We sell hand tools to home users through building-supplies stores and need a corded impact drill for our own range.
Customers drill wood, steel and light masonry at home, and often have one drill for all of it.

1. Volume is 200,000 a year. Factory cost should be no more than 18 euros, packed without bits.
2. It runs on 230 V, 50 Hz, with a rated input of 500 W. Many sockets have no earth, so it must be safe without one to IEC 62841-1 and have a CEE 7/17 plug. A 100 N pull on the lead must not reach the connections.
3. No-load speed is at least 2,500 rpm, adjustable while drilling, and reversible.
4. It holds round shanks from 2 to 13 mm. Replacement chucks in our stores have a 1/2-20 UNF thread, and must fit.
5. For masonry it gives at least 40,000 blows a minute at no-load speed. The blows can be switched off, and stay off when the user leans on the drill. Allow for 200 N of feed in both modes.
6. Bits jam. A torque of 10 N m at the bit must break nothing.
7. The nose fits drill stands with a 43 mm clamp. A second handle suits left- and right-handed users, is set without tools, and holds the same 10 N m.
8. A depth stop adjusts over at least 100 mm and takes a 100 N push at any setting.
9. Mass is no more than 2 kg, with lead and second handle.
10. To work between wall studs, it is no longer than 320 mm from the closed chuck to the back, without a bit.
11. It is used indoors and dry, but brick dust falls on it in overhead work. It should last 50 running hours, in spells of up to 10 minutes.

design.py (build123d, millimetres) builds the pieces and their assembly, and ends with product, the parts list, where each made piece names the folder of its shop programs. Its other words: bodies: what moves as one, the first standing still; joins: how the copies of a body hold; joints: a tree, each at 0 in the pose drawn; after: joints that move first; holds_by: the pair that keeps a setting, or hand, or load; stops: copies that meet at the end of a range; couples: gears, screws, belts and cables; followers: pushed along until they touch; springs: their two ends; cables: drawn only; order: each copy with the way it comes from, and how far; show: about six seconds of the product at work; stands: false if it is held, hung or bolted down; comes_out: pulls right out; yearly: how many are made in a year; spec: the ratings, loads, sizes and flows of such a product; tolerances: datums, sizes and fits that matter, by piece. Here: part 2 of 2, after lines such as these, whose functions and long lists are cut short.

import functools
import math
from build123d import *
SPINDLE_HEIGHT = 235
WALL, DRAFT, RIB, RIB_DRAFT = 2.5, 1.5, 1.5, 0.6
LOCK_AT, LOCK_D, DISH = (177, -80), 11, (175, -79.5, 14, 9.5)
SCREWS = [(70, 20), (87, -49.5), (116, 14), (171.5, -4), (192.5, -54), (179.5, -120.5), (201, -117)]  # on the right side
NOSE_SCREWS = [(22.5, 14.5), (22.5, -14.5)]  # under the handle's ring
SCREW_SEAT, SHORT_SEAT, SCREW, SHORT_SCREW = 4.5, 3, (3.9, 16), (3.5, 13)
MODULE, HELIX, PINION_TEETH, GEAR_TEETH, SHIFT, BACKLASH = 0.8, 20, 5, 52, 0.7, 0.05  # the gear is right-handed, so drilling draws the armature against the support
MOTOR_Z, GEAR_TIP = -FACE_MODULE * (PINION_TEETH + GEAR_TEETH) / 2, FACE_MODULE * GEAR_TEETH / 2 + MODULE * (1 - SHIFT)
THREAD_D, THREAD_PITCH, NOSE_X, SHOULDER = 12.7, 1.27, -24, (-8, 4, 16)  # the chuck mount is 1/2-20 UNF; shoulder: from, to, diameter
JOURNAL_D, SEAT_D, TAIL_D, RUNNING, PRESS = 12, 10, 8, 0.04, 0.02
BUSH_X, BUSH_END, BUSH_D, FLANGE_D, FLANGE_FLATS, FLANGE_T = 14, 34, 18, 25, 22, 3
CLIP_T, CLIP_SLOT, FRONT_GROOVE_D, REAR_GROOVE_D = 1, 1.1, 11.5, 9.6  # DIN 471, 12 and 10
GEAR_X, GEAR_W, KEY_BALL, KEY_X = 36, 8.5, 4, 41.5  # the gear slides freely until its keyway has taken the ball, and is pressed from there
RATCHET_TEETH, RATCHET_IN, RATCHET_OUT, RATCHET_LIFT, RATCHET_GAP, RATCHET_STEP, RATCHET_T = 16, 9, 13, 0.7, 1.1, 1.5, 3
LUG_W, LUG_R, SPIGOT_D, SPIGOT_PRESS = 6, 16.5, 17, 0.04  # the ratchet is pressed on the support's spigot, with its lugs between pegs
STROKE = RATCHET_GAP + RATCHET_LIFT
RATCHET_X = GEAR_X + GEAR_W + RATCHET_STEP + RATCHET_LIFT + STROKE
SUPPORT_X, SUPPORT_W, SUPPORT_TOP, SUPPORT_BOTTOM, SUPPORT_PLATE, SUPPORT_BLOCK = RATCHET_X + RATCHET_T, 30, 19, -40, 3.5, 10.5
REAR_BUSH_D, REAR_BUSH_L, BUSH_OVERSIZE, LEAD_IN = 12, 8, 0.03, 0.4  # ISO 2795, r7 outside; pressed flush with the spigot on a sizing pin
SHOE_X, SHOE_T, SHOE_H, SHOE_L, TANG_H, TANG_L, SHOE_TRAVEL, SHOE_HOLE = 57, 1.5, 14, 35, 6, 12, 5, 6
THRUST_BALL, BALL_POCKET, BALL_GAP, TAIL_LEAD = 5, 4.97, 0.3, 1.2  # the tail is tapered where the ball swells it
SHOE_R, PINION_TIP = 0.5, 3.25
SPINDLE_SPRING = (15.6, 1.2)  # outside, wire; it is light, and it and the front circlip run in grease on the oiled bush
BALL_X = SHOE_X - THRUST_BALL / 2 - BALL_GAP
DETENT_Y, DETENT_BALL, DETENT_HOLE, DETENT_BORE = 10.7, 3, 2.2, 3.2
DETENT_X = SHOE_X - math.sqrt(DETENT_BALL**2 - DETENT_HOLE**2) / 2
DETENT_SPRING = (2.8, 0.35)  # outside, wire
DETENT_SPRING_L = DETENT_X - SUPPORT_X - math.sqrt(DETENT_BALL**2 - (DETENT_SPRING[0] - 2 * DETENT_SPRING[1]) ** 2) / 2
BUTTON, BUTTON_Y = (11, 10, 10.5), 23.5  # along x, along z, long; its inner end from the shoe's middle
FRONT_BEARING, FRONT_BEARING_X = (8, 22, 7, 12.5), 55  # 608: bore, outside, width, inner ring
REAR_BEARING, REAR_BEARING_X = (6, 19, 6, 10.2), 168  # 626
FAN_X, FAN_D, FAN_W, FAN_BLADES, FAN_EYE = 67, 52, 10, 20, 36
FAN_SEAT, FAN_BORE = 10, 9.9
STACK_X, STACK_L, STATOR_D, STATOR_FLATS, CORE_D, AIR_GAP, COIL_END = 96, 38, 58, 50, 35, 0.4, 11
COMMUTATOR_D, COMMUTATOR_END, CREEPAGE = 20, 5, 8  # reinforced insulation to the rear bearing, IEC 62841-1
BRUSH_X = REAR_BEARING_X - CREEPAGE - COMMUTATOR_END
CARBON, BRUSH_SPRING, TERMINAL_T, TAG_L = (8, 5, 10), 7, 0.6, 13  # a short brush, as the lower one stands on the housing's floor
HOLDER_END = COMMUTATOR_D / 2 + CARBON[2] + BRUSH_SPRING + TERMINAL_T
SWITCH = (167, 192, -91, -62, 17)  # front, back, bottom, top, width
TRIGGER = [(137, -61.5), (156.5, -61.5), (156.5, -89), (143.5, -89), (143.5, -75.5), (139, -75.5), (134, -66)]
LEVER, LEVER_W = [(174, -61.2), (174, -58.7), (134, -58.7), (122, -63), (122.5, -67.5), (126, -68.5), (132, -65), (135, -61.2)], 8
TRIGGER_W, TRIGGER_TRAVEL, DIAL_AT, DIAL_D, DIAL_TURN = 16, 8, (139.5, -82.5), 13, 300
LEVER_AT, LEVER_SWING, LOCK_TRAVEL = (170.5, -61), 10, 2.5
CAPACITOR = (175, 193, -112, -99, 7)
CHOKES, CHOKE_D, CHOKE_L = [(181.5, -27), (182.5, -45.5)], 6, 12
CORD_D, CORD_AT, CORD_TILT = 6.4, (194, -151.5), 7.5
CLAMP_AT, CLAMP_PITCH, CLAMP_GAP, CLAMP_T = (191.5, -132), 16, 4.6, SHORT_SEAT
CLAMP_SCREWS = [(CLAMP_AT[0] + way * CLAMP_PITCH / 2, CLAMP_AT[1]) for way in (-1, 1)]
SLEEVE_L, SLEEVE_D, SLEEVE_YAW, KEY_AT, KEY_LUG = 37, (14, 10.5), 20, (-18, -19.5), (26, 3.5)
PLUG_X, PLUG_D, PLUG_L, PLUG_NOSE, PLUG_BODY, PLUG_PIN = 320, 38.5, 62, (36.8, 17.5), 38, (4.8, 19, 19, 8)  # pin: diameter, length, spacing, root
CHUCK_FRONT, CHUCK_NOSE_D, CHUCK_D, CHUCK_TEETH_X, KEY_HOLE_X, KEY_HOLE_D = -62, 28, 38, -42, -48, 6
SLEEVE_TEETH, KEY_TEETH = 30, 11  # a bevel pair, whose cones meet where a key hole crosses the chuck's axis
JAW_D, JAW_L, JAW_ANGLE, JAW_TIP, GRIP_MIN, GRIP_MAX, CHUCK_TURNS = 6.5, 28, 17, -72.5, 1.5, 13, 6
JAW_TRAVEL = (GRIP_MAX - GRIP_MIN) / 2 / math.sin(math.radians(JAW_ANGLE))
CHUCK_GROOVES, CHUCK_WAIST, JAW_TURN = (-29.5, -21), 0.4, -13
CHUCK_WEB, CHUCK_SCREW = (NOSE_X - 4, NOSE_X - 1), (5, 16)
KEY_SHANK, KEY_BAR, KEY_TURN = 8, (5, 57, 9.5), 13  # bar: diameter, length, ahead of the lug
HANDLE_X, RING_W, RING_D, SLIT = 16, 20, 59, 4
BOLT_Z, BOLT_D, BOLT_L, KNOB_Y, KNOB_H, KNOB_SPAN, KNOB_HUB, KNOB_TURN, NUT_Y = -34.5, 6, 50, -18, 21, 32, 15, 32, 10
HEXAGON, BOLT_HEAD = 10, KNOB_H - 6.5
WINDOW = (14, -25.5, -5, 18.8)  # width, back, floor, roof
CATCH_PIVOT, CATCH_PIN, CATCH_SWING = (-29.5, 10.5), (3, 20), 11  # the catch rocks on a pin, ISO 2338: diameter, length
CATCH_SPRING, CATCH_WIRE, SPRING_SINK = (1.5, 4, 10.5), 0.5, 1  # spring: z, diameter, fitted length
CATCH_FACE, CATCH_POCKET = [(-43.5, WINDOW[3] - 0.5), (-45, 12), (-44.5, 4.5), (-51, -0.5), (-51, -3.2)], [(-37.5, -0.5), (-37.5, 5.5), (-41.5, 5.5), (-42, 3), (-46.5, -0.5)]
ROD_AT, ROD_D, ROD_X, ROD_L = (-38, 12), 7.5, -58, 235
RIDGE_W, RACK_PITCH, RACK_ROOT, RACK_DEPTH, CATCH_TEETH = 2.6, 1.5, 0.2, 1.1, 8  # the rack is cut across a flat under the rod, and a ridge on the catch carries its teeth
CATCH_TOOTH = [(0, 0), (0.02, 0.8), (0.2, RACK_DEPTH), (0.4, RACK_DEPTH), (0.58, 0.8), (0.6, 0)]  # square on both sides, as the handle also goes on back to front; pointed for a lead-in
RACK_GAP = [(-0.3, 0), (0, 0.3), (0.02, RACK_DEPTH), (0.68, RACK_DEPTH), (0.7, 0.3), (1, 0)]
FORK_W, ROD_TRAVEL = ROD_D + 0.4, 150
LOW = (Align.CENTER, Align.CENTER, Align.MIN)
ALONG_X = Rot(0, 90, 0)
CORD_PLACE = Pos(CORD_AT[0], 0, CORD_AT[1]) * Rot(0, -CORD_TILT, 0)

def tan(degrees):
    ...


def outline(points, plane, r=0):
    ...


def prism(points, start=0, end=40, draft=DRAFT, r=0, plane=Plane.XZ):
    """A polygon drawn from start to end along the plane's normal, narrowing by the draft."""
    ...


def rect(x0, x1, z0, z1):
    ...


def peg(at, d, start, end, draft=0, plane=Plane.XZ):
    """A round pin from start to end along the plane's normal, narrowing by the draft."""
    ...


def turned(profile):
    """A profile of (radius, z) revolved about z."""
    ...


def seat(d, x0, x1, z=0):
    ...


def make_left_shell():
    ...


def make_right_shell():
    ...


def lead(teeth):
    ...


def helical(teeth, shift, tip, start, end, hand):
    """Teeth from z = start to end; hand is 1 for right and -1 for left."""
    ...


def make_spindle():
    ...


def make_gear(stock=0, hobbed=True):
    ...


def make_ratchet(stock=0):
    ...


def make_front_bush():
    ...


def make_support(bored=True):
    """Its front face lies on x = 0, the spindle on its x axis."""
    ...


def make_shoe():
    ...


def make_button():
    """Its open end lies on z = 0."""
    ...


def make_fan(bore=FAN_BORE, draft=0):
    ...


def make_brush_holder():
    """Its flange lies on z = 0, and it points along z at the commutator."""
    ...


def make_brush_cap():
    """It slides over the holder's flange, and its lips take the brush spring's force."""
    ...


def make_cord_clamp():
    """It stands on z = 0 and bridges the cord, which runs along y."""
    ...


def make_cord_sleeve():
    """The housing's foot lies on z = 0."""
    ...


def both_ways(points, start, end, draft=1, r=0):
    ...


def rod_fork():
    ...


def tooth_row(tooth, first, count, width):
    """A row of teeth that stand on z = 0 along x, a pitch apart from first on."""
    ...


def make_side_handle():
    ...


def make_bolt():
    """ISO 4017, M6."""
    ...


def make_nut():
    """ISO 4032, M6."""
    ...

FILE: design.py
def make_wing_knob():
    """It bears on z = 0 and is moulded over the bolt's head."""
    tip, wings = KNOB_SPAN / 2, KNOB_H / 2
    with BuildPart() as knob:
        add(peg((0, 0), KNOB_HUB, wings, 0, 1, Plane.XY))
        with BuildSketch(Plane.XY.offset(wings)) as plan:
            Circle(KNOB_HUB / 2)
            Polygon((-tip, -2.8), (0, -5), (tip, -2.8), (tip, 2.8), (0, 5), (-tip, 2.8), align=None)
            fillet(plan.vertices().filter_by(lambda v: abs(v.X) < tip - 1), 6)
            fillet(plan.vertices().filter_by(lambda v: abs(v.X) > tip - 1), 1.8)
        extrude(amount=KNOB_H - wings, taper=2)
        fillet(knob.faces().sort_by(Axis.Z)[-1].edges(), 1)
        add([prism([(way * 8, -1.7), (way * (tip - 2), -1), (way * (tip - 2), 1), (way * 8, 1.7)], wings, KNOB_H - WALL, 1.5, plane=Plane.XY) for way in (1, -1)], mode=Mode.SUBTRACT)
        add(Pos(0, 0, BOLT_HEAD) * make_bolt(), mode=Mode.SUBTRACT)
    return knob.part


def make_rod_catch():
    (y, z), (wide, back, _, _), (spring_z, spring_d, spring_l), (pivot_y, pivot_z) = ROD_AT, WINDOW, CATCH_SPRING, CATCH_PIVOT
    half, low, floor, seat_y = wide / 2 - 0.2, CATCH_FACE[-1][1], z - RACK_ROOT - RACK_DEPTH, back + SPRING_SINK - spring_l
    heel = pivot_y + (back - pivot_y) / math.cos(math.radians(CATCH_SWING)) - (pivot_z - low) * tan(CATCH_SWING)  # meets the window's back when the catch is pressed
    finger = [(back - 0.3, pivot_z), (back - 0.3, z + 5), (back - 2.5, z + 5), (back - 2.5, z + 2)]  # meets it when the rod is out
    with BuildPart() as catch:
        add(both_ways([(heel, low), *finger, (y, z + 2), (y, CATCH_FACE[0][1]), *CATCH_FACE], 0, half, 0.6))
        add(both_ways(CATCH_POCKET, 1.2, half + 1, -1), mode=Mode.SUBTRACT)
        add([peg(CATCH_PIVOT, CATCH_PIN[0] + 0.15, 0, way * wide, -0.55, Plane.YZ) for way in (1, -1)] + [rod_fork()], mode=Mode.SUBTRACT)
        add(both_ways(rect(seat_y, back, spring_z - spring_d / 2 - 0.6, spring_z + spring_d / 2 + 0.6), 0, half + 1, -0.6), mode=Mode.SUBTRACT)
        add(peg((0, spring_z), spring_d - 1.3, 1 - seat_y, -3 - seat_y, 3))  # guides the spring
        with Locations((0, y, floor - 0.1)):
            Box(2 * half, RIDGE_W, ROD_D / 2, align=(Align.CENTER, Align.CENTER, Align.MAX))  # lies under the rod's flat and keeps it from turning
        with Locations((0, y, floor - 0.05)):
            add(tooth_row(CATCH_TOOTH, 0.03 - CATCH_TEETH * RACK_PITCH / 2, CATCH_TEETH, RIDGE_W - 0.2))
    return catch.part


def make_depth_rod():
    """Its tip lies on x = 0."""
    r, first, floor = ROD_D / 2, HANDLE_X - ROD_X - CATCH_TEETH * RACK_PITCH, -RACK_ROOT - RACK_DEPTH
    with BuildPart() as rod:
        add(ALONG_X * turned([(0, 0), (r - 1, 0), (r, 1), (r, ROD_L - 1), (r - 1, ROD_L), (0, ROD_L)]))
        add(prism(rect(-1, ROD_L + 1, -ROD_D, ROD_D), floor, -5, 0, plane=Plane.XY), mode=Mode.SUBTRACT)  # the flat
        with Locations((0, 0, floor)):
            add(tooth_row(RACK_GAP, first, int((ROD_L - first) / RACK_PITCH) - 1, ROD_D + 1), mode=Mode.SUBTRACT)
    return rod.part


# ---------------------------------------------------------------- springs and bought parts
def tube(outer, inner, length, start=0):
    return turned(rect(inner / 2, outer / 2, start, start + length))


def make_spindle_spring():
    return tube(SPINDLE_SPRING[0], SPINDLE_SPRING[0] - 2 * SPINDLE_SPRING[1], BUSH_X - SHOULDER[1])


def make_detent_spring():
    return tube(DETENT_SPRING[0], DETENT_SPRING[0] - 2 * DETENT_SPRING[1], DETENT_SPRING_L)


def make_catch_spring():
    return tube(CATCH_SPRING[1], CATCH_SPRING[1] - 2 * CATCH_WIRE, CATCH_SPRING[2])


def make_catch_pin():
    with BuildPart() as pin:
        Cylinder(CATCH_PIN[0] / 2, CATCH_PIN[1], align=LOW)
        chamfer(pin.edges().filter_by(GeomType.CIRCLE), 0.3)
    return pin.part


def make_rear_bush():
    with BuildPart() as bush:
        add(tube(REAR_BUSH_D + BUSH_OVERSIZE, TAIL_D, REAR_BUSH_L))
        chamfer(bush.edges().filter_by(GeomType.CIRCLE), LEAD_IN)
    return bush.part


def make_screw(d, long, point=0.8):
    with BuildPart() as screw:
        add(turned([(0, -long), (d / 2 - point * d / 2, -long), (d / 2, point * d - long), (d / 2, 0), (0.95 * d, 0), (0.95 * d, 0.45 * d), (0.63 * d, 0.8 * d), (0, 0.8 * d)]))
        with Locations((0, 0, 0.35 * d)):
            Box(d, 0.22 * d, d, align=LOW, mode=Mode.SUBTRACT)
            Box(0.22 * d, d, d, align=LOW, mode=Mode.SUBTRACT)
    return screw.part


def make_circlip(groove):
    inner = groove / 2
    with BuildPart() as ring:
        with BuildSketch():
            with Locations((0, 0.35)):
                Circle(inner + 1.45)
            with Locations((0, -inner)):
                Rectangle(0.85 * groove, 6.6)
            Circle(inner + 3.3, mode=Mode.INTERSECT)
            Circle(inner, mode=Mode.SUBTRACT)
            with Locations((0, -inner)):
                Rectangle(0.27 * groove, 8, mode=Mode.SUBTRACT)
            with Locations((-0.28 * groove, -inner - 0.9), (0.28 * groove, -inner - 0.9)):
                Circle(0.75, mode=Mode.SUBTRACT)
        extrude(amount=CLIP_T)
    return ring.part


def make_armature_shaft():
    """Between its bearings it wears an insulating sleeve, which has a shoulder for the fan."""
    front, pinion_end, fan, sleeve = FRONT_BEARING_X + FRONT_BEARING[2], GEAR_X + GEAR_W + 2.5, FAN_X + FAN_W, FAN_SEAT / 2
    first, second = (FRONT_BEARING[0] + 0.005) / 2, (REAR_BEARING[0] + 0.005) / 2  # bearing seats, k5
    with BuildPart() as shaft:
        add(turned([(0, pinion_end), (PINION_TIP + 0.1, pinion_end), (first, pinion_end + 2), (first, front), (sleeve - LEAD_IN, front), (sleeve, front + 1), (sleeve, fan), (sleeve + 1, fan),
                    (sleeve + 1, STACK_X - COIL_END), (sleeve, STACK_X - COIL_END), (sleeve, REAR_BEARING_X - 1), (4, REAR_BEARING_X), (second, REAR_BEARING_X),
                    (second, REAR_BEARING_X + REAR_BEARING[2]), (0, REAR_BEARING_X + REAR_BEARING[2])]))
        with Locations((0, 0, GEAR_X)):
            add(helical(PINION_TEETH, SHIFT, PINION_TIP, -0.5, pinion_end - GEAR_X, -1))
    return shaft.part


def make_armature_winding():
    """End windings and commutator."""
    a, b, r, bar = STACK_X, STACK_X + STACK_L, CORE_D / 2 - 1.5, COMMUTATOR_D / 2
    return turned([(FAN_SEAT / 2, a - COIL_END), (r - 5, a - COIL_END), (r, a - 5), (r, a), (r - 5, a), (r - 5, b), (r, b), (r, b + 5), (r - 5, b + COIL_END), (bar + 1, BRUSH_X - 9.5),
                   (bar + 1, BRUSH_X - 7), (bar, BRUSH_X - 7), (bar, BRUSH_X + COMMUTATOR_END), (FAN_SEAT / 2, BRUSH_X + COMMUTATOR_END)])


def sector(inner, outer, half_angle, start, end):
    return Rot(0, 0, -half_angle) * Solid.revolve(Face(outline(rect(inner, outer, start, end), Plane.XZ)), 2 * half_angle, Axis.Z)


def make_stator():
    with BuildPart() as stator:
        add(tube(STATOR_D, CORE_D + 2 * AIR_GAP, STACK_L, STACK_X))
        Box(STATOR_D, STATOR_FLATS, 400, mode=Mode.INTERSECT)
        add([Rot(0, 0, a) * sector(10, 23.5, 47, 0, 200) for a in (0, 180)], mode=Mode.SUBTRACT)
    return stator.part


def make_field_coil():
    with BuildPart() as coil:
        add(sector(18.5, 23.5, 55, STACK_X - COIL_END, STACK_X + STACK_L + COIL_END))
        add(sector(10, 30, 43, STACK_X, STACK_X + STACK_L), mode=Mode.SUBTRACT)
    return coil.part

def make_carbon():
    """As new; its face beds in on the commutator during the test run."""
    with BuildPart() as carbon:
        with Locations((0, 0, TERMINAL_T + BRUSH_SPRING)):
            Box(*CARBON, align=LOW)
    return carbon.part

def make_brush_terminal():
    with BuildPart() as terminal:
        Box(*CARBON[:2], TERMINAL_T, align=LOW)
        Box(TAG_L, 2.8, TERMINAL_T, align=(Align.MIN, Align.CENTER, Align.MIN))  # for a 2.8 push-on receptacle
    return terminal.part


def block(x0, x1, z0, z1, width):
    return Solid.make_box(x1 - x0, width, z1 - z0, Plane((x0, -width / 2, z0)))


def make_switch():
    with BuildPart() as switch:
        add(block(*SWITCH))
        add(block(SWITCH[0], SWITCH[0] + TRIGGER_TRAVEL + 2, -76.1, -65.9, 7.2), mode=Mode.SUBTRACT)
        add([peg(LOCK_AT, 5.2, 2, 10), peg((LEVER_AT[0], 0), 4.1, SWITCH[3], SWITCH[3] - 3, plane=Plane.XY)], mode=Mode.SUBTRACT)
    return switch.part


def make_trigger():
    with BuildPart() as trigger:
        add(prism(TRIGGER, -TRIGGER_W / 2, TRIGGER_W / 2, 0, 1.2))
        fillet(trigger.faces().filter_by(Axis.Y).edges(), 1)
        add(block(TRIGGER[1][0], SWITCH[0] + 2, -76, -66, 7))
        add(seat(5.1, DIAL_AT[0], DIAL_AT[0] + 10, DIAL_AT[1]), mode=Mode.SUBTRACT)
    return trigger.part


def make_dial():
    high = TRIGGER[3][0] - DIAL_AT[0] - 0.1
    with BuildPart() as dial:
        Cylinder(DIAL_D / 2, high, align=LOW)
        chamfer(dial.edges().sort_by(Axis.Z)[0], 0.6)
        with PolarLocations(DIAL_D / 2 + 0.15, 18):
            Cylinder(0.5, high, align=LOW, mode=Mode.SUBTRACT)
        Cylinder(2.5, 10, align=LOW)
    return dial.part


def make_lever():
    with BuildPart() as lever:
        add(prism(LEVER, -LEVER_W / 2, LEVER_W / 2, 0, 1))
        add(peg((LEVER_AT[0], 0), 4, LEVER[0][1], SWITCH[3] - 3, plane=Plane.XY))
    return lever.part.moved(Pos(-LEVER_AT[0], 0, 0))


def make_lock_button():
    under = SWITCH[4] / 2 + LOCK_TRAVEL
    with BuildPart() as button:
        add(peg(LOCK_AT, LOCK_D, under, 20))
        fillet(button.edges().sort_by(Axis.Y)[0], 1.2)
        add(peg(LOCK_AT, 5, 5, under))
    return button.part


def jaw_bore(d, start, end):
    return Pos(0.1, 0, JAW_TIP) * Rot(0, JAW_ANGLE, 0) * Solid.make_cylinder(d / 2, end - start, Plane.XY.offset(start))


def make_chuck_body():
    r, back, throat = CHUCK_NOSE_D / 2, SHOULDER[0], GRIP_MAX / 2 + 0.25
    with BuildPart() as body:
        add(turned([(throat, CHUCK_FRONT), (throat + 2, CHUCK_FRONT), (r, CHUCK_FRONT + 4.5), (r, back - 3), (17.4, back - 3), (17.4, back), (THREAD_D / 2, back),
                    (THREAD_D / 2, CHUCK_WEB[1]), (2.75, CHUCK_WEB[1]), (2.75, CHUCK_WEB[0]), (throat, CHUCK_WEB[0])]))
        with PolarLocations(0, 3, JAW_TURN):
            add(jaw_bore(JAW_D + 0.1, 0, JAW_L + JAW_TRAVEL), mode=Mode.SUBTRACT)
        with PolarLocations(0, 3, JAW_TURN + 60):
            add(seat(KEY_HOLE_D, r - 5, r + 1, KEY_HOLE_X), mode=Mode.SUBTRACT)
    return body.part


def bevel_point(teeth, mate, height, side=0):
    """For module 1, with the cone's apex at the origin: a point at that height above the pitch cone."""
    return Vector(teeth / 2, side, mate / 2) + Vector(mate, 0, -teeth).normalized() * height


def bevel_gaps(teeth, mate):
    flank = [(-1.1, 0.47), (0, 0.87), (1.1, 1.27 + 5 * mate / (teeth * math.hypot(teeth, mate)))]  # height, half width
    corners = [bevel_point(teeth, mate, h, way * w) for way in (1, -1) for h, w in flank[::way]]
    gap = Solid.make_loft([Wire.make_polygon([p * module for p in corners]) for module in (0.8, 1.4)], ruled=True)
    return [Rot(0, 0, 360 * k / teeth) * gap for k in range(teeth)]


def make_chuck_sleeve():
    r, x, bore, (a, b) = CHUCK_D / 2, CHUCK_TEETH_X, CHUCK_NOSE_D / 2 + 0.05, CHUCK_GROOVES
    tip, waist = bevel_point(SLEEVE_TEETH, KEY_TEETH, 0.9), r - CHUCK_WAIST
    with BuildPart() as sleeve:
        add(turned([*((at, KEY_HOLE_X + at * tip.Z / tip.X) for at in (bore, r - 0.6)), (r, x + 3), (r, a - 0.7), (r - 0.8, a), (waist, a + 0.5), (waist, b - 0.5), (r - 0.8, b), (r, b + 0.7),
                    (r, SHOULDER[0] - 4), (r - 1.2, SHOULDER[0] - 2), (17.5, SHOULDER[0] - 2), (17.5, x + 4.5), (bore, x + 3.5)]))
        with Locations((0, 0, KEY_HOLE_X)):
            add(bevel_gaps(SLEEVE_TEETH, KEY_TEETH), mode=Mode.SUBTRACT)
    return sleeve.part


def make_jaw():
    near = GRIP_MIN / 2
    with BuildPart() as jaw:
        add(jaw_bore(JAW_D, -3, JAW_L))
        add(prism([(near, -0.4), (near, 0.4), (near + 20, 0.4 + 20 * tan(60)), (near + 20, -0.4 - 20 * tan(60))], JAW_TIP, 0, 0, plane=Plane.XY), mode=Mode.INTERSECT)
    return jaw.part


def make_chuck_key():
    """Its pilot points along +y."""
    tip, face, heel = bevel_point(KEY_TEETH, SLEEVE_TEETH, 0.9), 20, 15.5
    apex = face + CHUCK_NOSE_D / 2
    with BuildPart() as key:
        add(turned([(0, 25), (2.4, 25), (2.95, 24.4), (2.95, face), *(((apex - z) * tip.X / tip.Z, z) for z in (face, heel)), (6.2, 13), (KEY_SHANK / 2, 11),
                    (KEY_SHANK / 2, -12.5), (KEY_SHANK / 2 - 0.5, -13), (0, -13)]))
        with Locations(Pos(0, 0, apex) * Rot(180, 0, 0)):
            add(bevel_gaps(KEY_TEETH, SLEEVE_TEETH), mode=Mode.SUBTRACT)
        r, end = KEY_BAR[0] / 2, KEY_BAR[1] / 2
        add(Pos(0, 0, -KEY_BAR[2]) * Rot(90, 0, 0) * turned([(0, -end), (r - 0.6, -end), (r, 0.6 - end), (r, end - 0.6), (r - 0.6, end), (0, end)]))
    return Rot(-90, 0, 0) * key.part


def make_plug():
    """CEE 7/17; its face lies on z = 0."""
    nose, deep = PLUG_NOSE
    with BuildPart() as plug:
        with BuildSketch():
            Circle(nose / 2)
            with GridLocations(nose, 1, 2, 1):
                Rectangle(5, 5.4, mode=Mode.SUBTRACT)  # for the socket's guide ribs
            with GridLocations(1, 34, 1, 2):
                Rectangle(7.5, 20, mode=Mode.SUBTRACT)  # for its earth clips or pin
        extrude(amount=deep)
        add(peg((0, 0), PLUG_D, deep, deep + 4, plane=Plane.XY))
        with BuildSketch(Plane.XY.offset(deep + 4)):
            Circle(PLUG_D / 2)
        with BuildSketch(Plane.XY.offset(PLUG_BODY)):
            RectangleRounded(22, 15, 6)
        loft()
        add(peg((0, 0), CORD_D + 6, PLUG_BODY, PLUG_L, 3, Plane.XY))
        with GridLocations(PLUG_PIN[2], 1, 2, 1):
            add(make_plug_pin(), mode=Mode.SUBTRACT)
    return plug.part


def make_plug_pin():
    with BuildPart() as pin:
        Cylinder(PLUG_PIN[0] / 2, PLUG_PIN[1], align=(Align.CENTER, Align.CENTER, Align.MAX))
        fillet(pin.edges().sort_by(Axis.Z)[0], 1.7)
        Cylinder(PLUG_PIN[0] / 2 - 0.6, PLUG_PIN[3], align=LOW)
        add(peg((0, 0), PLUG_PIN[0], PLUG_PIN[3] - 2, PLUG_PIN[3], plane=Plane.XY))  # anchors it in the plug
    return pin.part


UP = Pos(0, 0, SPINDLE_HEIGHT)
SPINDLE, ROTOR, HANDLE = UP * ALONG_X, UP * Pos(0, 0, MOTOR_Z) * ALONG_X, UP * Pos(HANDLE_X, 0, 0)
BRUSHES = [UP * Pos(BRUSH_X, 0, MOTOR_Z) * Rot(0, a, 0) * Pos(0, 0, -HOLDER_END) for a in (180, 0)]  # the upper tag points forward, away from the housing screw
SHOE = UP * Pos(SHOE_X, -SHOE_TRAVEL / 2, 0)
KNOB = HANDLE * Pos(0, KNOB_Y, BOLT_Z) * Rot(0, KNOB_TURN - 90, 0) * Rot(90, 0, 0)
SLEEVE = UP * CORD_PLACE * Rot(0, 0, SLEEVE_YAW)
PLUG, FROM_RIGHT = Pos(PLUG_X, 0, PLUG_D / 2) * Rot(0, -90, 0), Rot(-90, 0, 0)

if __name__ == "__main__":
    screw, short_screw, holder, cap, carbon, terminal = make_screw(*SCREW), make_screw(*SHORT_SCREW), make_brush_holder(), make_brush_cap(), make_carbon(), make_brush_terminal()
    brush_spring, button, jaw, coil, choke = tube(4.6, 3.8, BRUSH_SPRING, TERMINAL_T), make_button(), make_jaw(), make_field_coil(), Cylinder(CHOKE_D / 2, CHOKE_L)
    assembly = Compound(children=[
        UP * make_left_shell(),  # Left shell-1
        UP * make_right_shell(),  # Right shell-1
        *[UP * Pos(x, SCREW_SEAT, z) * FROM_RIGHT * screw for x, z in SCREWS],  # Housing screw
        *[UP * Pos(x, SHORT_SEAT, z) * FROM_RIGHT * short_screw for x, z in NOSE_SCREWS],  # Short screw
        *[UP * Pos(x, CLAMP_T, z) * FROM_RIGHT * short_screw for x, z in CLAMP_SCREWS],  # Short screw
        SPINDLE * make_spindle(),  # Spindle-1
        SPINDLE * Pos(0, 0, SHOULDER[1]) * make_spindle_spring(),  # Spindle spring-1
        SPINDLE * Pos(0, 0, BUSH_X) * make_front_bush(),  # Front bush-1
        SPINDLE * Pos(0, 0, BUSH_END) * make_circlip(FRONT_GROOVE_D),  # Front circlip-1
        SPINDLE * Pos(0, 0, GEAR_X) * make_gear(),  # Gear-1
        SPINDLE * Pos(-SEAT_D / 2, 0, KEY_X) * Sphere(KEY_BALL / 2),  # Key ball-1
        SPINDLE * Pos(0, 0, GEAR_X + GEAR_W) * make_circlip(REAR_GROOVE_D),  # Rear circlip-1
        SPINDLE * Pos(0, 0, BALL_X) * Sphere(THRUST_BALL / 2),  # Thrust ball-1
        SPINDLE * Pos(0, 0, RATCHET_X) * Rot(0, 180, 0) * make_ratchet(),  # Ratchet-1
        SPINDLE * Pos(0, 0, RATCHET_X) * make_rear_bush(),  # Rear bush-1
        UP * Pos(SUPPORT_X, 0, 0) * make_support(),  # Bearing support-1
        SHOE * Plane.YZ.location * make_shoe(),  # Selector shoe-1
        *[SHOE * Pos(SHOE_T / 2, way * BUTTON_Y, 0) * Rot(-90 * way, 0, 0) * button for way in (-1, 1)],  # Selector button
        UP * Pos(DETENT_X, DETENT_Y, 0) * Sphere(DETENT_BALL / 2),  # Detent ball-1
        UP * Pos(SUPPORT_X, DETENT_Y, 0) * ALONG_X * make_detent_spring(),  # Detent spring-1
        ROTOR * make_armature_shaft(),  # Armature shaft-1
        ROTOR * make_armature_winding(),  # Armature winding-1
        ROTOR * tube(CORE_D, CORE_D - 13, STACK_L, STACK_X),  # Armature core-1
        ROTOR * make_stator(),  # Motor stator-1
        *[ROTOR * Rot(0, 0, a) * coil for a in (-90, 90)],  # Field coil
        ROTOR * Pos(0, 0, FAN_X) * make_fan(),  # Fan-1
        ROTOR * Pos(0, 0, FRONT_BEARING_X) * tube(FRONT_BEARING[3], FRONT_BEARING[0], FRONT_BEARING[2]),  # Front bearing inner-1
        ROTOR * Pos(0, 0, FRONT_BEARING_X) * tube(FRONT_BEARING[1], FRONT_BEARING[3] + 0.5, FRONT_BEARING[2]),  # Front bearing outer-1
        ROTOR * Pos(0, 0, REAR_BEARING_X) * tube(REAR_BEARING[3], REAR_BEARING[0], REAR_BEARING[2]),  # Rear bearing inner-1
        ROTOR * Pos(0, 0, REAR_BEARING_X) * tube(REAR_BEARING[1], REAR_BEARING[3] + 0.5, REAR_BEARING[2]),  # Rear bearing outer-1
        *[place * holder for place in BRUSHES],  # Brush holder
        *[place * cap for place in BRUSHES],  # Brush cap
        *[place * carbon for place in BRUSHES],  # Carbon brush
        *[place * brush_spring for place in BRUSHES],  # Brush spring
        *[place * terminal for place in BRUSHES],  # Brush terminal
        UP * make_switch(),  # Switch-1
        UP * make_trigger(),  # Trigger-1
        UP * Pos(DIAL_AT[0], 0, DIAL_AT[1]) * ALONG_X * make_dial(),  # Speed dial-1
        UP * Pos(LEVER_AT[0], 0, 0) * Rot(0, 0, LEVER_SWING / 2) * make_lever(),  # Reversing lever-1
        UP * make_lock_button(),  # Lock button-1
        UP * block(*CAPACITOR),  # Capacitor-1
        *[UP * Pos(x, 0, z) * choke for x, z in CHOKES],  # Choke
        UP * Pos(CLAMP_AT[0], 0, CLAMP_AT[1]) * FROM_RIGHT * make_cord_clamp(),  # Cord clamp-1
        SLEEVE * make_cord_sleeve(),  # Cord sleeve-1
        SLEEVE * Pos(KEY_AT[0], 0, KEY_AT[1]) * Rot(0, -KEY_TURN, 0) * make_chuck_key(),  # Chuck key-1
        PLUG * make_plug(),  # Plug-1
        *[PLUG * Pos(way * PLUG_PIN[2] / 2, 0, 0) * make_plug_pin() for way in (-1, 1)],  # Plug pin
        SPINDLE * make_chuck_body(),  # Chuck body-1
        SPINDLE * make_chuck_sleeve(),  # Chuck sleeve-1
        *[SPINDLE * Rot(0, 0, JAW_TURN + 120 * k) * jaw for k in range(3)],  # Chuck jaw
        SPINDLE * Pos(0, 0, CHUCK_WEB[0]) * Rot(180, 0, 0) * make_screw(*CHUCK_SCREW, 0.15),  # Chuck screw-1
        HANDLE * make_side_handle(),  # Side handle-1
        KNOB * make_wing_knob(),  # Wing knob-1
        KNOB * Pos(0, 0, BOLT_HEAD) * make_bolt(),  # Clamp bolt-1
        HANDLE * Pos(0, NUT_Y, BOLT_Z) * FROM_RIGHT * Rot(0, 0, 30) * make_nut(),  # Clamp nut-1
        HANDLE * make_rod_catch(),  # Rod catch-1
        HANDLE * Pos(-CATCH_PIN[1] / 2, *CATCH_PIVOT) * ALONG_X * make_catch_pin(),  # Catch pin-1
        HANDLE * Pos(0, WINDOW[1] + SPRING_SINK, CATCH_SPRING[0]) * Rot(90, 0, 0) * make_catch_spring(),  # Catch spring-1
        UP * Pos(ROD_X, *ROD_AT) * make_depth_rod(),  # Depth rod-1
    ])


def at(x, y, z):
    return [x, y, z + SPINDLE_HEIGHT]


def wire(colour, *stations, d=1.6):
    """A lead through stations of (place, direction)."""
    return {"d": d, "finish": f"{colour} plastic", "through": [["frame", at(*place), list(way)] for place, way in stations]}


def copies(name, count):
    return [f"{name}-{k + 1}" for k in range(count)]


def put(names, way, travel, **more):
    return {"put": names if isinstance(names, list) else [names], "from": list(way), "travel": travel, **more}


def made(folder, material, finish, **more):
    return {"folder": folder, "material": material, "finish": finish, **more}


def bought(name, material, finish, **more):
    return {"bought": name, "material": material, "finish": finish, **more}


def thread(male, d, pitch, start, end):
    return {"male": male, "d": d, "pitch": pitch, "from": [0, 0, start], "to": [0, 0, end]}


FRONT, BACK, LEFT, RIGHT, DOWN, ABOVE = (-1, 0, 0), (1, 0, 0), (0, -1, 0), (0, 1, 0), (0, 0, -1), (0, 0, 1)
MOTOR = "universal motor set 230 V 500 W 29000 rpm, stator 58 x 38 and double-insulated armature with 5-tooth helical pinion and knurled fan seat"
CHUCK = "keyed drill chuck 1.5 to 13 mm, 1/2-20 UNF"
TRIGGER_SWITCH = "power tool trigger switch 6 A 250 V, two poles, with speed control, reversing lever and lock button"
BRUSH = "motor carbon brush 5 x 8 x 10, tied by its pigtail to a spring of free length 16 and a terminal"
MAINS_PLUG = "two-pin mains plug CEE 7/17, moulded on 2 m of cord 2 x 0.75 mm2"  # class II, so no earth
HOUSING, TRIM, NYLON = "#c9ced1 plastic", "#70767b plastic", "PA6-GF30"
JAWS = copies("Chuck jaw", 3)
JAW_WAYS = [tuple((SPINDLE * Rot(0, 0, JAW_TURN + 120 * k) * Rot(0, JAW_ANGLE, 0)).z_axis.direction) for k in range(3)]
CORD_WAY, KEY_WAY = tuple(CORD_PLACE.z_axis.direction), tuple(SLEEVE.y_axis.direction)
BRUSH_Z = [MOTOR_Z + way * (HOLDER_END - TERMINAL_T / 2) for way in (1, -1)]
COIL_X, (CHOKE_A, CHOKE_B), SWITCH_TOP, SWITCH_BOTTOM = STACK_X + STACK_L + COIL_END, CHOKES, SWITCH[3], SWITCH[2]
WATTS, EFFICIENCY, LOADED_RPM = 500, 0.6, 15000  # the motor at rated load
MOTOR_TORQUE = 1000 * WATTS * EFFICIENCY / (LOADED_RPM * math.pi / 30)  # N mm
SPINDLE_TURN = 360 * GEAR_TEETH / PINION_TEETH  # of the motor
CORD_END = tuple((CORD_PLACE * Pos(0, 0, 25)).position)

product = {
    "name": "Corded impact drill",
    "yearly": 200000,
    "pieces": {
        "Left shell": made("left_shell", "PA6-GF30 V0", HOUSING),
        "Right shell": made("right_shell", "PA6-GF30 V0", HOUSING),
        "Spindle": made("spindle", "case-hardening steel 16MnCr5", "steel",
                        threads=[thread(True, THREAD_D, THREAD_PITCH, NOSE_X, SHOULDER[0] - 2.5), thread(False, CHUCK_SCREW[0], 0.8, NOSE_X, NOSE_X + CHUCK_SCREW[1] - 2)]),
        "Spindle spring": made("spindle_spring", "spring steel", "steel"),
        "Front bush": made("front_bush", "sintered steel", "grey steel"),
        "Gear": made("gear", "sintered steel", "grey steel"),
        "Ratchet": made("ratchet", "sintered steel", "grey steel"),
        "Bearing support": made("bearing_support", "aluminium A380", "aluminium"),
        "Selector shoe": made("selector_shoe", "case-hardening steel 16MnCr5", "blackened steel"),
        "Selector button": made("selector_button", "PA6", TRIM),
        "Detent spring": made("detent_spring", "spring steel", "steel"),
        "Fan": made("fan", NYLON, "white plastic"),
        "Brush holder": made("brush_holder", "bakelite", "black plastic"),
        "Brush cap": made("brush_cap", "PBT-GF30 V0", "black plastic"),
        "Cord clamp": made("cord_clamp", NYLON, "white plastic"),
        "Cord sleeve": made("cord_sleeve", "TPE", TRIM),
        "Side handle": made("side_handle", NYLON, TRIM),
        "Wing knob": made("wing_knob", NYLON, TRIM),
        "Rod catch": made("rod_catch", NYLON, HOUSING),
        "Catch spring": made("catch_spring", "spring steel", "steel"),
        "Depth rod": made("depth_rod", "free-cutting steel 11SMn30", "blackened steel"),
        "Housing screw": {"bought": "TAPPING 3.9x16"},
        "Short screw": {"bought": "TAPPING 3.5x13"},
        "Clamp bolt": {"bought": "ISO4017 M6x50"},
        "Clamp nut": {"bought": "ISO4032 M6"},
        "Catch pin": {"bought": "ISO2338 3x20"},
        "Thrust ball": {"bought": "BALL 5"},
        "Key ball": {"bought": "BALL 4"},
        "Detent ball": {"bought": "BALL 3"},

        "Front bearing inner": {"bought": "BEARING 608"},
        "Front bearing outer": {"bought": "BEARING 608"},
        "Rear bearing inner": {"bought": "BEARING 626"},

        "Rear bearing outer": {"bought": "BEARING 626"},
        "Front circlip": bought("shaft circlip DIN 471 12 x 1, groove 11.5 x 1.1", "spring steel", "blackened spring steel"),
        "Rear circlip": bought("shaft circlip DIN 471 10 x 1, groove 9.6 x 1.1", "spring steel", "blackened spring steel"),
        "Rear bush": bought("sintered bronze bush 8 x 12 x 8", "sintered bronze SINT-A50, oil-soaked", "bronze"),
        "Motor stator": bought(MOTOR, "silicon steel", "grey steel", grams=310),
        "Field coil": bought(MOTOR, "copper", "copper", grams=35),
        "Armature shaft": bought(MOTOR, "hardened steel", "steel", grams=55),
        "Armature core": bought(MOTOR, "silicon steel", "grey steel", grams=150),
        "Armature winding": bought(MOTOR, "copper", "copper", grams=95),
        "Carbon brush": bought(BRUSH, "carbon graphite", "black"),
        "Brush spring": bought(BRUSH, "spring steel", "steel", grams=0.2, flexible=True),
        "Brush terminal": bought(BRUSH, "brass", "brass"),
        "Switch": bought(TRIGGER_SWITCH, "pa6", "black plastic", grams=22),
        "Trigger": bought(TRIGGER_SWITCH, "pa6", TRIM, grams=6),
        "Speed dial": bought(TRIGGER_SWITCH, "pa6", HOUSING),
        "Reversing lever": bought(TRIGGER_SWITCH, "pa6", TRIM),
        "Lock button": bought(TRIGGER_SWITCH, "pa6", TRIM),
        "Capacitor": bought("suppression capacitor 0.22 uF X2 275 V, with built-in 1 Mohm discharge resistor", "polypropylene", "yellow plastic", grams=3),
        "Choke": bought("suppression choke 10 uH 3 A, sleeved", "copper on ferrite", "black plastic", grams=2),
        "Plug": bought(MAINS_PLUG, "pvc", "black plastic", grams=139),
        "Plug pin": bought(MAINS_PLUG, "brass, nickel plated", "nickel", grams=3.7),
        "Chuck body": bought(CHUCK, "steel", "steel", grams=150, threads=[thread(False, THREAD_D, THREAD_PITCH, SHOULDER[0], CHUCK_WEB[1])]),
        "Chuck sleeve": bought(CHUCK, "steel", "steel"),
        "Chuck jaw": bought(CHUCK, "hardened steel", "blackened steel"),
        "Chuck screw": bought("chuck screw M5 x 16, left-hand", "steel", "blackened steel", threads=[thread(True, CHUCK_SCREW[0], 0.8, 0, -CHUCK_SCREW[1])]),
        "Chuck key": bought("chuck key for a 13 mm chuck, pilot 6", "hardened steel", "steel"),
    },
    "bodies": {
        "frame": ["Left shell-1"],
        "rotor": ["Armature shaft-1", "Armature winding-1", "Armature core-1", "Fan-1", "Front bearing inner-1", "Rear bearing inner-1"],
        "spindle": ["Spindle-1", "Gear-1", "Key ball-1", "Thrust ball-1", "Front circlip-1", "Rear circlip-1", "Chuck body-1", "Chuck screw-1"],
        "chuck sleeve": ["Chuck sleeve-1"],
        **{f"jaw {k + 1}": [name] for k, name in enumerate(JAWS)},
        "selector": ["Selector shoe-1", *copies("Selector button", 2)],
        "detent": ["Detent ball-1"],
        "trigger": ["Trigger-1"],
        "dial": ["Speed dial-1"],
        "lever": ["Reversing lever-1"],
        "lock": ["Lock button-1"],
        "handle": ["Side handle-1", "Clamp nut-1", "Catch pin-1"],
        "knob": ["Wing knob-1", "Clamp bolt-1"],
        "catch": ["Rod catch-1"],
        "rod": ["Depth rod-1"],
    },
    "joins": [
        ["Gear-1", "Spindle-1", "press"], ["Thrust ball-1", "Spindle-1", "press"], ["Front circlip-1", "Spindle-1", "snap"], ["Rear circlip-1", "Spindle-1", "snap"],
        ["Rear bush-1", "Bearing support-1", "press"], ["Ratchet-1", "Bearing support-1", "press"], ["Front bearing outer-1", "Bearing support-1", "press"],
        ["Front bearing inner-1", "Armature shaft-1", "press"], ["Rear bearing inner-1", "Armature shaft-1", "press"], ["Fan-1", "Armature shaft-1", "press"],
        ["Selector button-1", "Selector shoe-1", "press"], ["Selector button-2", "Selector shoe-1", "press"],
        ["Wing knob-1", "Clamp bolt-1", "overmould"], ["Clamp nut-1", "Side handle-1", "press"], ["Catch pin-1", "Side handle-1", "press"],
        ["Chuck key-1", "Cord sleeve-1", "snap"],  # as stowed; it is pulled out to work the chuck
    ],
    "joints": [
        {"name": "motor", "type": "hinge", "on": "frame", "moves": "rotor", "at": at(STACK_X, 0, MOTOR_Z), "axis": BACK},
        {"name": "spindle", "type": "turn-slide", "on": "frame", "moves": "spindle", "at": at(BUSH_END, 0, 0), "axis": BACK, "range": [0, STROKE], "after": {"mode": SHOE_TRAVEL}},
        {"name": "mode", "type": "slide", "on": "frame", "moves": "selector", "at": at(SHOE_X, 0, 0), "axis": RIGHT,
         "range": [0, SHOE_TRAVEL], "holds_by": ["Detent ball-1", "Selector shoe-1"]},
        {"name": "detent", "type": "slide", "on": "frame", "moves": "detent", "at": at(DETENT_X, DETENT_Y, 0), "axis": FRONT, "range": [0, 0.6]},
        {"name": "chuck", "type": "hinge", "on": "spindle", "moves": "chuck sleeve", "at": at(CHUCK_TEETH_X, 0, 0), "axis": BACK,
         "range": [0, 360 * CHUCK_TURNS], "holds_by": ["Chuck sleeve-1", "Chuck body-1"]},
        *[{"name": f"jaw {k + 1}", "type": "slide", "on": "spindle", "moves": f"jaw {k + 1}", "at": at(JAW_TIP, 0, 0), "axis": way,
           "range": [0, JAW_TRAVEL], "holds_by": [JAWS[k], "Chuck sleeve-1"]} for k, way in enumerate(JAW_WAYS)],
        # Springs inside the switch return the trigger and the lock button, and the button latches the trigger
        {"name": "trigger", "type": "slide", "on": "frame", "moves": "trigger", "at": at(SWITCH[0], 0, -71), "axis": BACK, "range": [0, TRIGGER_TRAVEL], "holds_by": "hand"},
        {"name": "speed", "type": "hinge", "on": "trigger", "moves": "dial", "at": at(DIAL_AT[0], 0, DIAL_AT[1]), "axis": BACK,
         "range": [0, DIAL_TURN], "holds_by": ["Speed dial-1", "Trigger-1"]},
        {"name": "reverse", "type": "hinge", "on": "frame", "moves": "lever", "at": at(LEVER_AT[0], 0, LEVER_AT[1]), "axis": DOWN,
         "range": [0, LEVER_SWING], "holds_by": ["Reversing lever-1", "Switch-1"]},
        {"name": "lock", "type": "slide", "on": "frame", "moves": "lock", "at": at(LOCK_AT[0], -SWITCH[4] / 2, LOCK_AT[1]), "axis": RIGHT,
         "range": [0, LOCK_TRAVEL], "after": {"trigger": TRIGGER_TRAVEL}, "holds_by": "hand"},
        {"name": "swivel", "type": "hinge", "on": "frame", "moves": "handle", "at": at(HANDLE_X, 0, 0), "axis": FRONT,
         "after": {"knob": 360, "catch": CATCH_SWING, "depth": ROD_TRAVEL}, "holds_by": ["Side handle-1", "Left shell-1"]},
        {"name": "knob", "type": "screw", "on": "handle", "moves": "knob", "at": at(HANDLE_X, KNOB_Y, BOLT_Z), "axis": LEFT, "pitch": 1, "range": [0, 2700], "comes_out": True},
        {"name": "catch", "type": "hinge", "on": "handle", "moves": "catch", "at": at(HANDLE_X, *CATCH_PIVOT), "axis": BACK, "range": [0, CATCH_SWING]},
        # The rod has no stop, and also slides out backward; its range is the part that is used
        {"name": "depth", "type": "slide", "on": "handle", "moves": "rod", "at": at(HANDLE_X, *ROD_AT), "axis": FRONT,
         "range": [0, ROD_TRAVEL], "after": {"catch": CATCH_SWING}, "comes_out": True, "holds_by": ["Rod catch-1", "Depth rod-1"]},
    ],
    "stops": [
        {"joint": "spindle.slide", "at": 0, "between": ["Front circlip-1", "Front bush-1"]},
        {"joint": "spindle.slide", "at": STROKE, "between": ["Gear-1", "Ratchet-1"]},
        {"joint": "mode", "at": 0, "between": ["Selector shoe-1", "Left shell-1"]},
        {"joint": "mode", "at": SHOE_TRAVEL, "between": ["Selector shoe-1", "Right shell-1"]},
        {"joint": "catch", "at": 0, "between": ["Rod catch-1", "Depth rod-1"]},
        {"joint": "catch", "at": CATCH_SWING, "between": ["Rod catch-1", "Side handle-1"]},
    ],
    "couples": [
        {"follows": "spindle.turn", "drive": "motor", "ratio": -PINION_TEETH / GEAR_TEETH, "between": ["Gear-1", "Armature shaft-1"]},
    ],
    "followers": [{"joint": "detent", "between": ["Detent ball-1", "Selector shoe-1"], "toward": -1}],
    "springs": [
        {"copy": "Spindle spring-1", "from": ["spindle", at(SHOULDER[1], 0, 0)], "to": ["frame", at(BUSH_X, 0, 0)]},
        {"copy": "Detent spring-1", "from": ["frame", at(SUPPORT_X, DETENT_Y, 0)], "to": ["detent", at(SUPPORT_X + DETENT_SPRING_L, DETENT_Y, 0)]},
        {"copy": "Catch spring-1", "from": ["handle", at(HANDLE_X, WINDOW[1] + SPRING_SINK, CATCH_SPRING[0])],
         "to": ["catch", at(HANDLE_X, WINDOW[1] + SPRING_SINK - CATCH_SPRING[2], CATCH_SPRING[0])]},
    ],
    "cables": [
        {"d": CORD_D, "finish": "black rubber", "through": [["frame", [PLUG_X - PLUG_L, 0, PLUG_D / 2], FRONT], ["frame", [222, 0, 16], [-1, 0, 0.4]],
                                                            *(["frame", at(*(CORD_PLACE * Pos(0, 0, z)).position), CORD_WAY] for z in (-SLEEVE_L, 0, 25))]},
        # Both cores go to the switch. The capacitor lies across them, and its resistor drains the plug's pins within a second.
        *[wire(colour, (CORD_END, CORD_WAY), ((191, way * 5.5, -117), ABOVE), ((197, way * 5.5, -105.5), ABOVE), ((192, way * 5, -99), (-1, 0, 0.6)),
               ((190, way * 3, SWITCH_BOTTOM), ABOVE), d=2.2) for colour, way in (("brown", -1), ("blue", 1))],
        wire("brown", ((187, 0, CAPACITOR[3]), ABOVE), ((184, 0, SWITCH_BOTTOM), ABOVE), d=0.8),
        wire("blue", ((177, 0, CAPACITOR[3]), ABOVE), ((173, 0, SWITCH_BOTTOM), ABOVE), d=0.8),
        # Each field coil lies between one pole of the switch and its reversing contacts.
        *[wire(colour, ((x, way * 3, SWITCH_TOP), ABOVE), ((168, way * 10, z), FRONT), ((150, way * y, z), FRONT), ((COIL_X, way * y, -41.3), FRONT))
          for way in (-1, 1) for colour, x, y, z in (("black", 175.5, 13, -44.5), ("white", 178, 15.5, -42))],
        # The reversing contacts feed the brushes through the chokes.
        wire("red", ((180, 0, SWITCH_TOP), ABOVE), ((177.8, 0, -45), ABOVE), ((CHOKE_A[0], 0, CHOKE_A[1] - CHOKE_L / 2), ABOVE)),
        wire("red", ((CHOKE_A[0], 0, CHOKE_A[1] + CHOKE_L / 2), ABOVE), ((180.3, 0, -16), (-0.3, 0, 1)), ((177.5, -4, -4), ABOVE), ((165, -3, 9), FRONT),
             ((143, -3, 9), FRONT), ((138, -1, 6), DOWN), ((BRUSH_X - TAG_L, 0, BRUSH_Z[0]), BACK)),
        wire("yellow", ((184.5, 0, SWITCH_TOP), ABOVE), ((CHOKE_B[0], 0, CHOKE_B[1] - CHOKE_L / 2), ABOVE)),
        wire("yellow", ((CHOKE_B[0], 0, CHOKE_B[1] + CHOKE_L / 2), ABOVE), ((180, -2, -37.3), (-1, -0.8, 0)), ((174.5, -3, -43), (-0.3, 0, -1)), ((BRUSH_X + TAG_L, 0, BRUSH_Z[1]), FRONT)),
    ],
    "order": [
        {"group": "motor", "steps": [
            {"put": ["Motor stator-1", *copies("Field coil", 2), "Armature shaft-1", "Armature core-1", "Armature winding-1"]},
            put("Fan-1", FRONT, 45), put(["Rear bearing inner-1", "Rear bearing outer-1"], BACK, 10)]},
        {"group": "spindle", "steps": [
            {"put": ["Spindle-1"]}, put("Spindle spring-1", BACK, 55), put("Front bush-1", BACK, 45), put("Front circlip-1", BACK, 25), put("Key ball-1", ABOVE, 8),
            put("Gear-1", BACK, 22), put("Rear circlip-1", BACK, 12), put("Thrust ball-1", BACK, 8)]},
        *[{"group": f"brush {k}", "steps": [
            {"put": [f"Brush holder-{k}"]}, put([f"Carbon brush-{k}", f"Brush spring-{k}", f"Brush terminal-{k}"], way, 20),
            put(f"Brush cap-{k}", side, 15)]} for k, way, side in ((1, ABOVE, BACK), (2, DOWN, FRONT))],
        {"group": "drive", "steps": [
            {"put": ["Bearing support-1"]}, put("Ratchet-1", FRONT, 8), put("Rear bush-1", FRONT, 10),
            # The bearing goes in by its outer ring; the armature follows, while a sleeve backs the inner ring through the support's opening.
            put(["Front bearing inner-1", "Front bearing outer-1"], BACK, 10),
            put("Detent spring-1", BACK, 12), put("Detent ball-1", BACK, 10), put("Selector shoe-1", BACK, 8), put("@motor", BACK, 30),
            put("@spindle", FRONT, 25, lead=lead(GEAR_TEETH), at=at(GEAR_X, 0, 0))]},
        {"put": ["Left shell-1"]},
        put("@drive", RIGHT, 70),
        put("@brush 1", RIGHT, 35),
        put("@brush 2", RIGHT, 35),
        put(["Switch-1", "Trigger-1", "Speed dial-1", "Reversing lever-1", "Lock button-1"], RIGHT, 30),
        put(["Capacitor-1", *copies("Choke", 2), "Cord sleeve-1"], RIGHT, 20),
        put(["Plug-1", *copies("Plug pin", 2)], ABOVE, 10),  # its cord is threaded through the sleeve beforehand
        put("Cord clamp-1", RIGHT, 15),
        put(["Short screw-3", "Short screw-4"], RIGHT, 20),
        put("Right shell-1", RIGHT, 45),
        put(copies("Housing screw", len(SCREWS)) + copies("Short screw", 2), RIGHT, 50),
        put("Selector button-1", LEFT, 15),
        put("Selector button-2", RIGHT, 15),
        {"group": "catch", "steps": [{"put": ["Rod catch-1"]}, put("Catch spring-1", RIGHT, 15)]},
        {"group": "knob", "steps": [{"put": ["Clamp bolt-1"]}, put("Wing knob-1", LEFT, 25)]},
        {"group": "handle", "steps": [{"put": ["Side handle-1"]}, put("Clamp nut-1", RIGHT, 15), put("@knob", LEFT, 45),
                                      put("@catch", LEFT, 25), put("Depth rod-1", FRONT, ROD_L, aside={"Rod catch-1": [0, 0, -RACK_DEPTH - 0.4]}), put("Catch pin-1", BACK, 25)]},
        put(["Chuck body-1", "Chuck sleeve-1", *JAWS], FRONT, 16),
        put("Chuck screw-1", FRONT, 70, aside={name: [JAW_TRAVEL * c for c in way] for name, way in zip(JAWS, JAW_WAYS)}),
        put("@handle", FRONT, ROD_L + 20),
        put("Chuck key-1", [-c for c in KEY_WAY], 30),
    ],
    "show": [
        {"move": {"chuck": 180 * CHUCK_TURNS, **{f"jaw {k}": JAW_TRAVEL / 2 for k in (1, 2, 3)}}, "seconds": 1},
        {"move": {"catch": CATCH_SWING}, "seconds": 0.2},
        {"move": {"depth": 20 * RACK_PITCH}, "seconds": 0.5},
        {"move": {"catch": 0}, "seconds": 0.2},
        {"move": {"trigger": TRIGGER_TRAVEL}, "seconds": 0.3},
        {"move": {"motor": 2 * SPINDLE_TURN}, "seconds": 2, "steady": True},
        {"move": {"mode": SHOE_TRAVEL}, "seconds": 0.4},
        # Hammering: the feed presses the spindle into the ratchet, whose ramps throw it forward 16 times a turn
        *[step for k in (1, 2, 3) for step in ({"move": {"spindle.slide": STROKE}, "seconds": 0.12}, {"move": {"spindle.slide": 0}, "seconds": 0.08},
                                               {"move": {"motor": (2 + k / 4) * SPINDLE_TURN}, "seconds": 0.25, "steady": True})],
        {"move": {"trigger": 0}, "seconds": 0.3},
    ],
    "stands": False,
    # Only its press fit holds the ratchet on the spigot against the detent spring behind it.
    "tolerances": {"Bearing support": {"features": [{"at": [-RATCHET_T / 2, 0, (SPIGOT_D + SPIGOT_PRESS) / 2], "size": "h7"}]}},
    "spec": {
        "volts": 230, "watts": WATTS, "mates": [["Spindle-1", "1/2-20"]],
        "grams": 1870,  # with cord, key and side handle
        "work": [{"drive": "motor", "by": "motor", "out": "spindle.turn", "newtons": 1500, "rated": round(MOTOR_TORQUE)}],
        "loads": [{"on": "Chuck body-1", "newtons": 200, "way": BACK},  # the feed
                  {"on": "Depth rod-1", "newtons": 100, "way": BACK, "at": at(ROD_X, *ROD_AT)},  # its tip meets the work
                  {"joint": "spindle.turn", "newton_metres": 10},  # stalled
                  {"on": "Side handle-1", "newtons": 100, "way": RIGHT, "at": at(HANDLE_X, 0, -100)}],  # 10 N m on the collar
    },
}
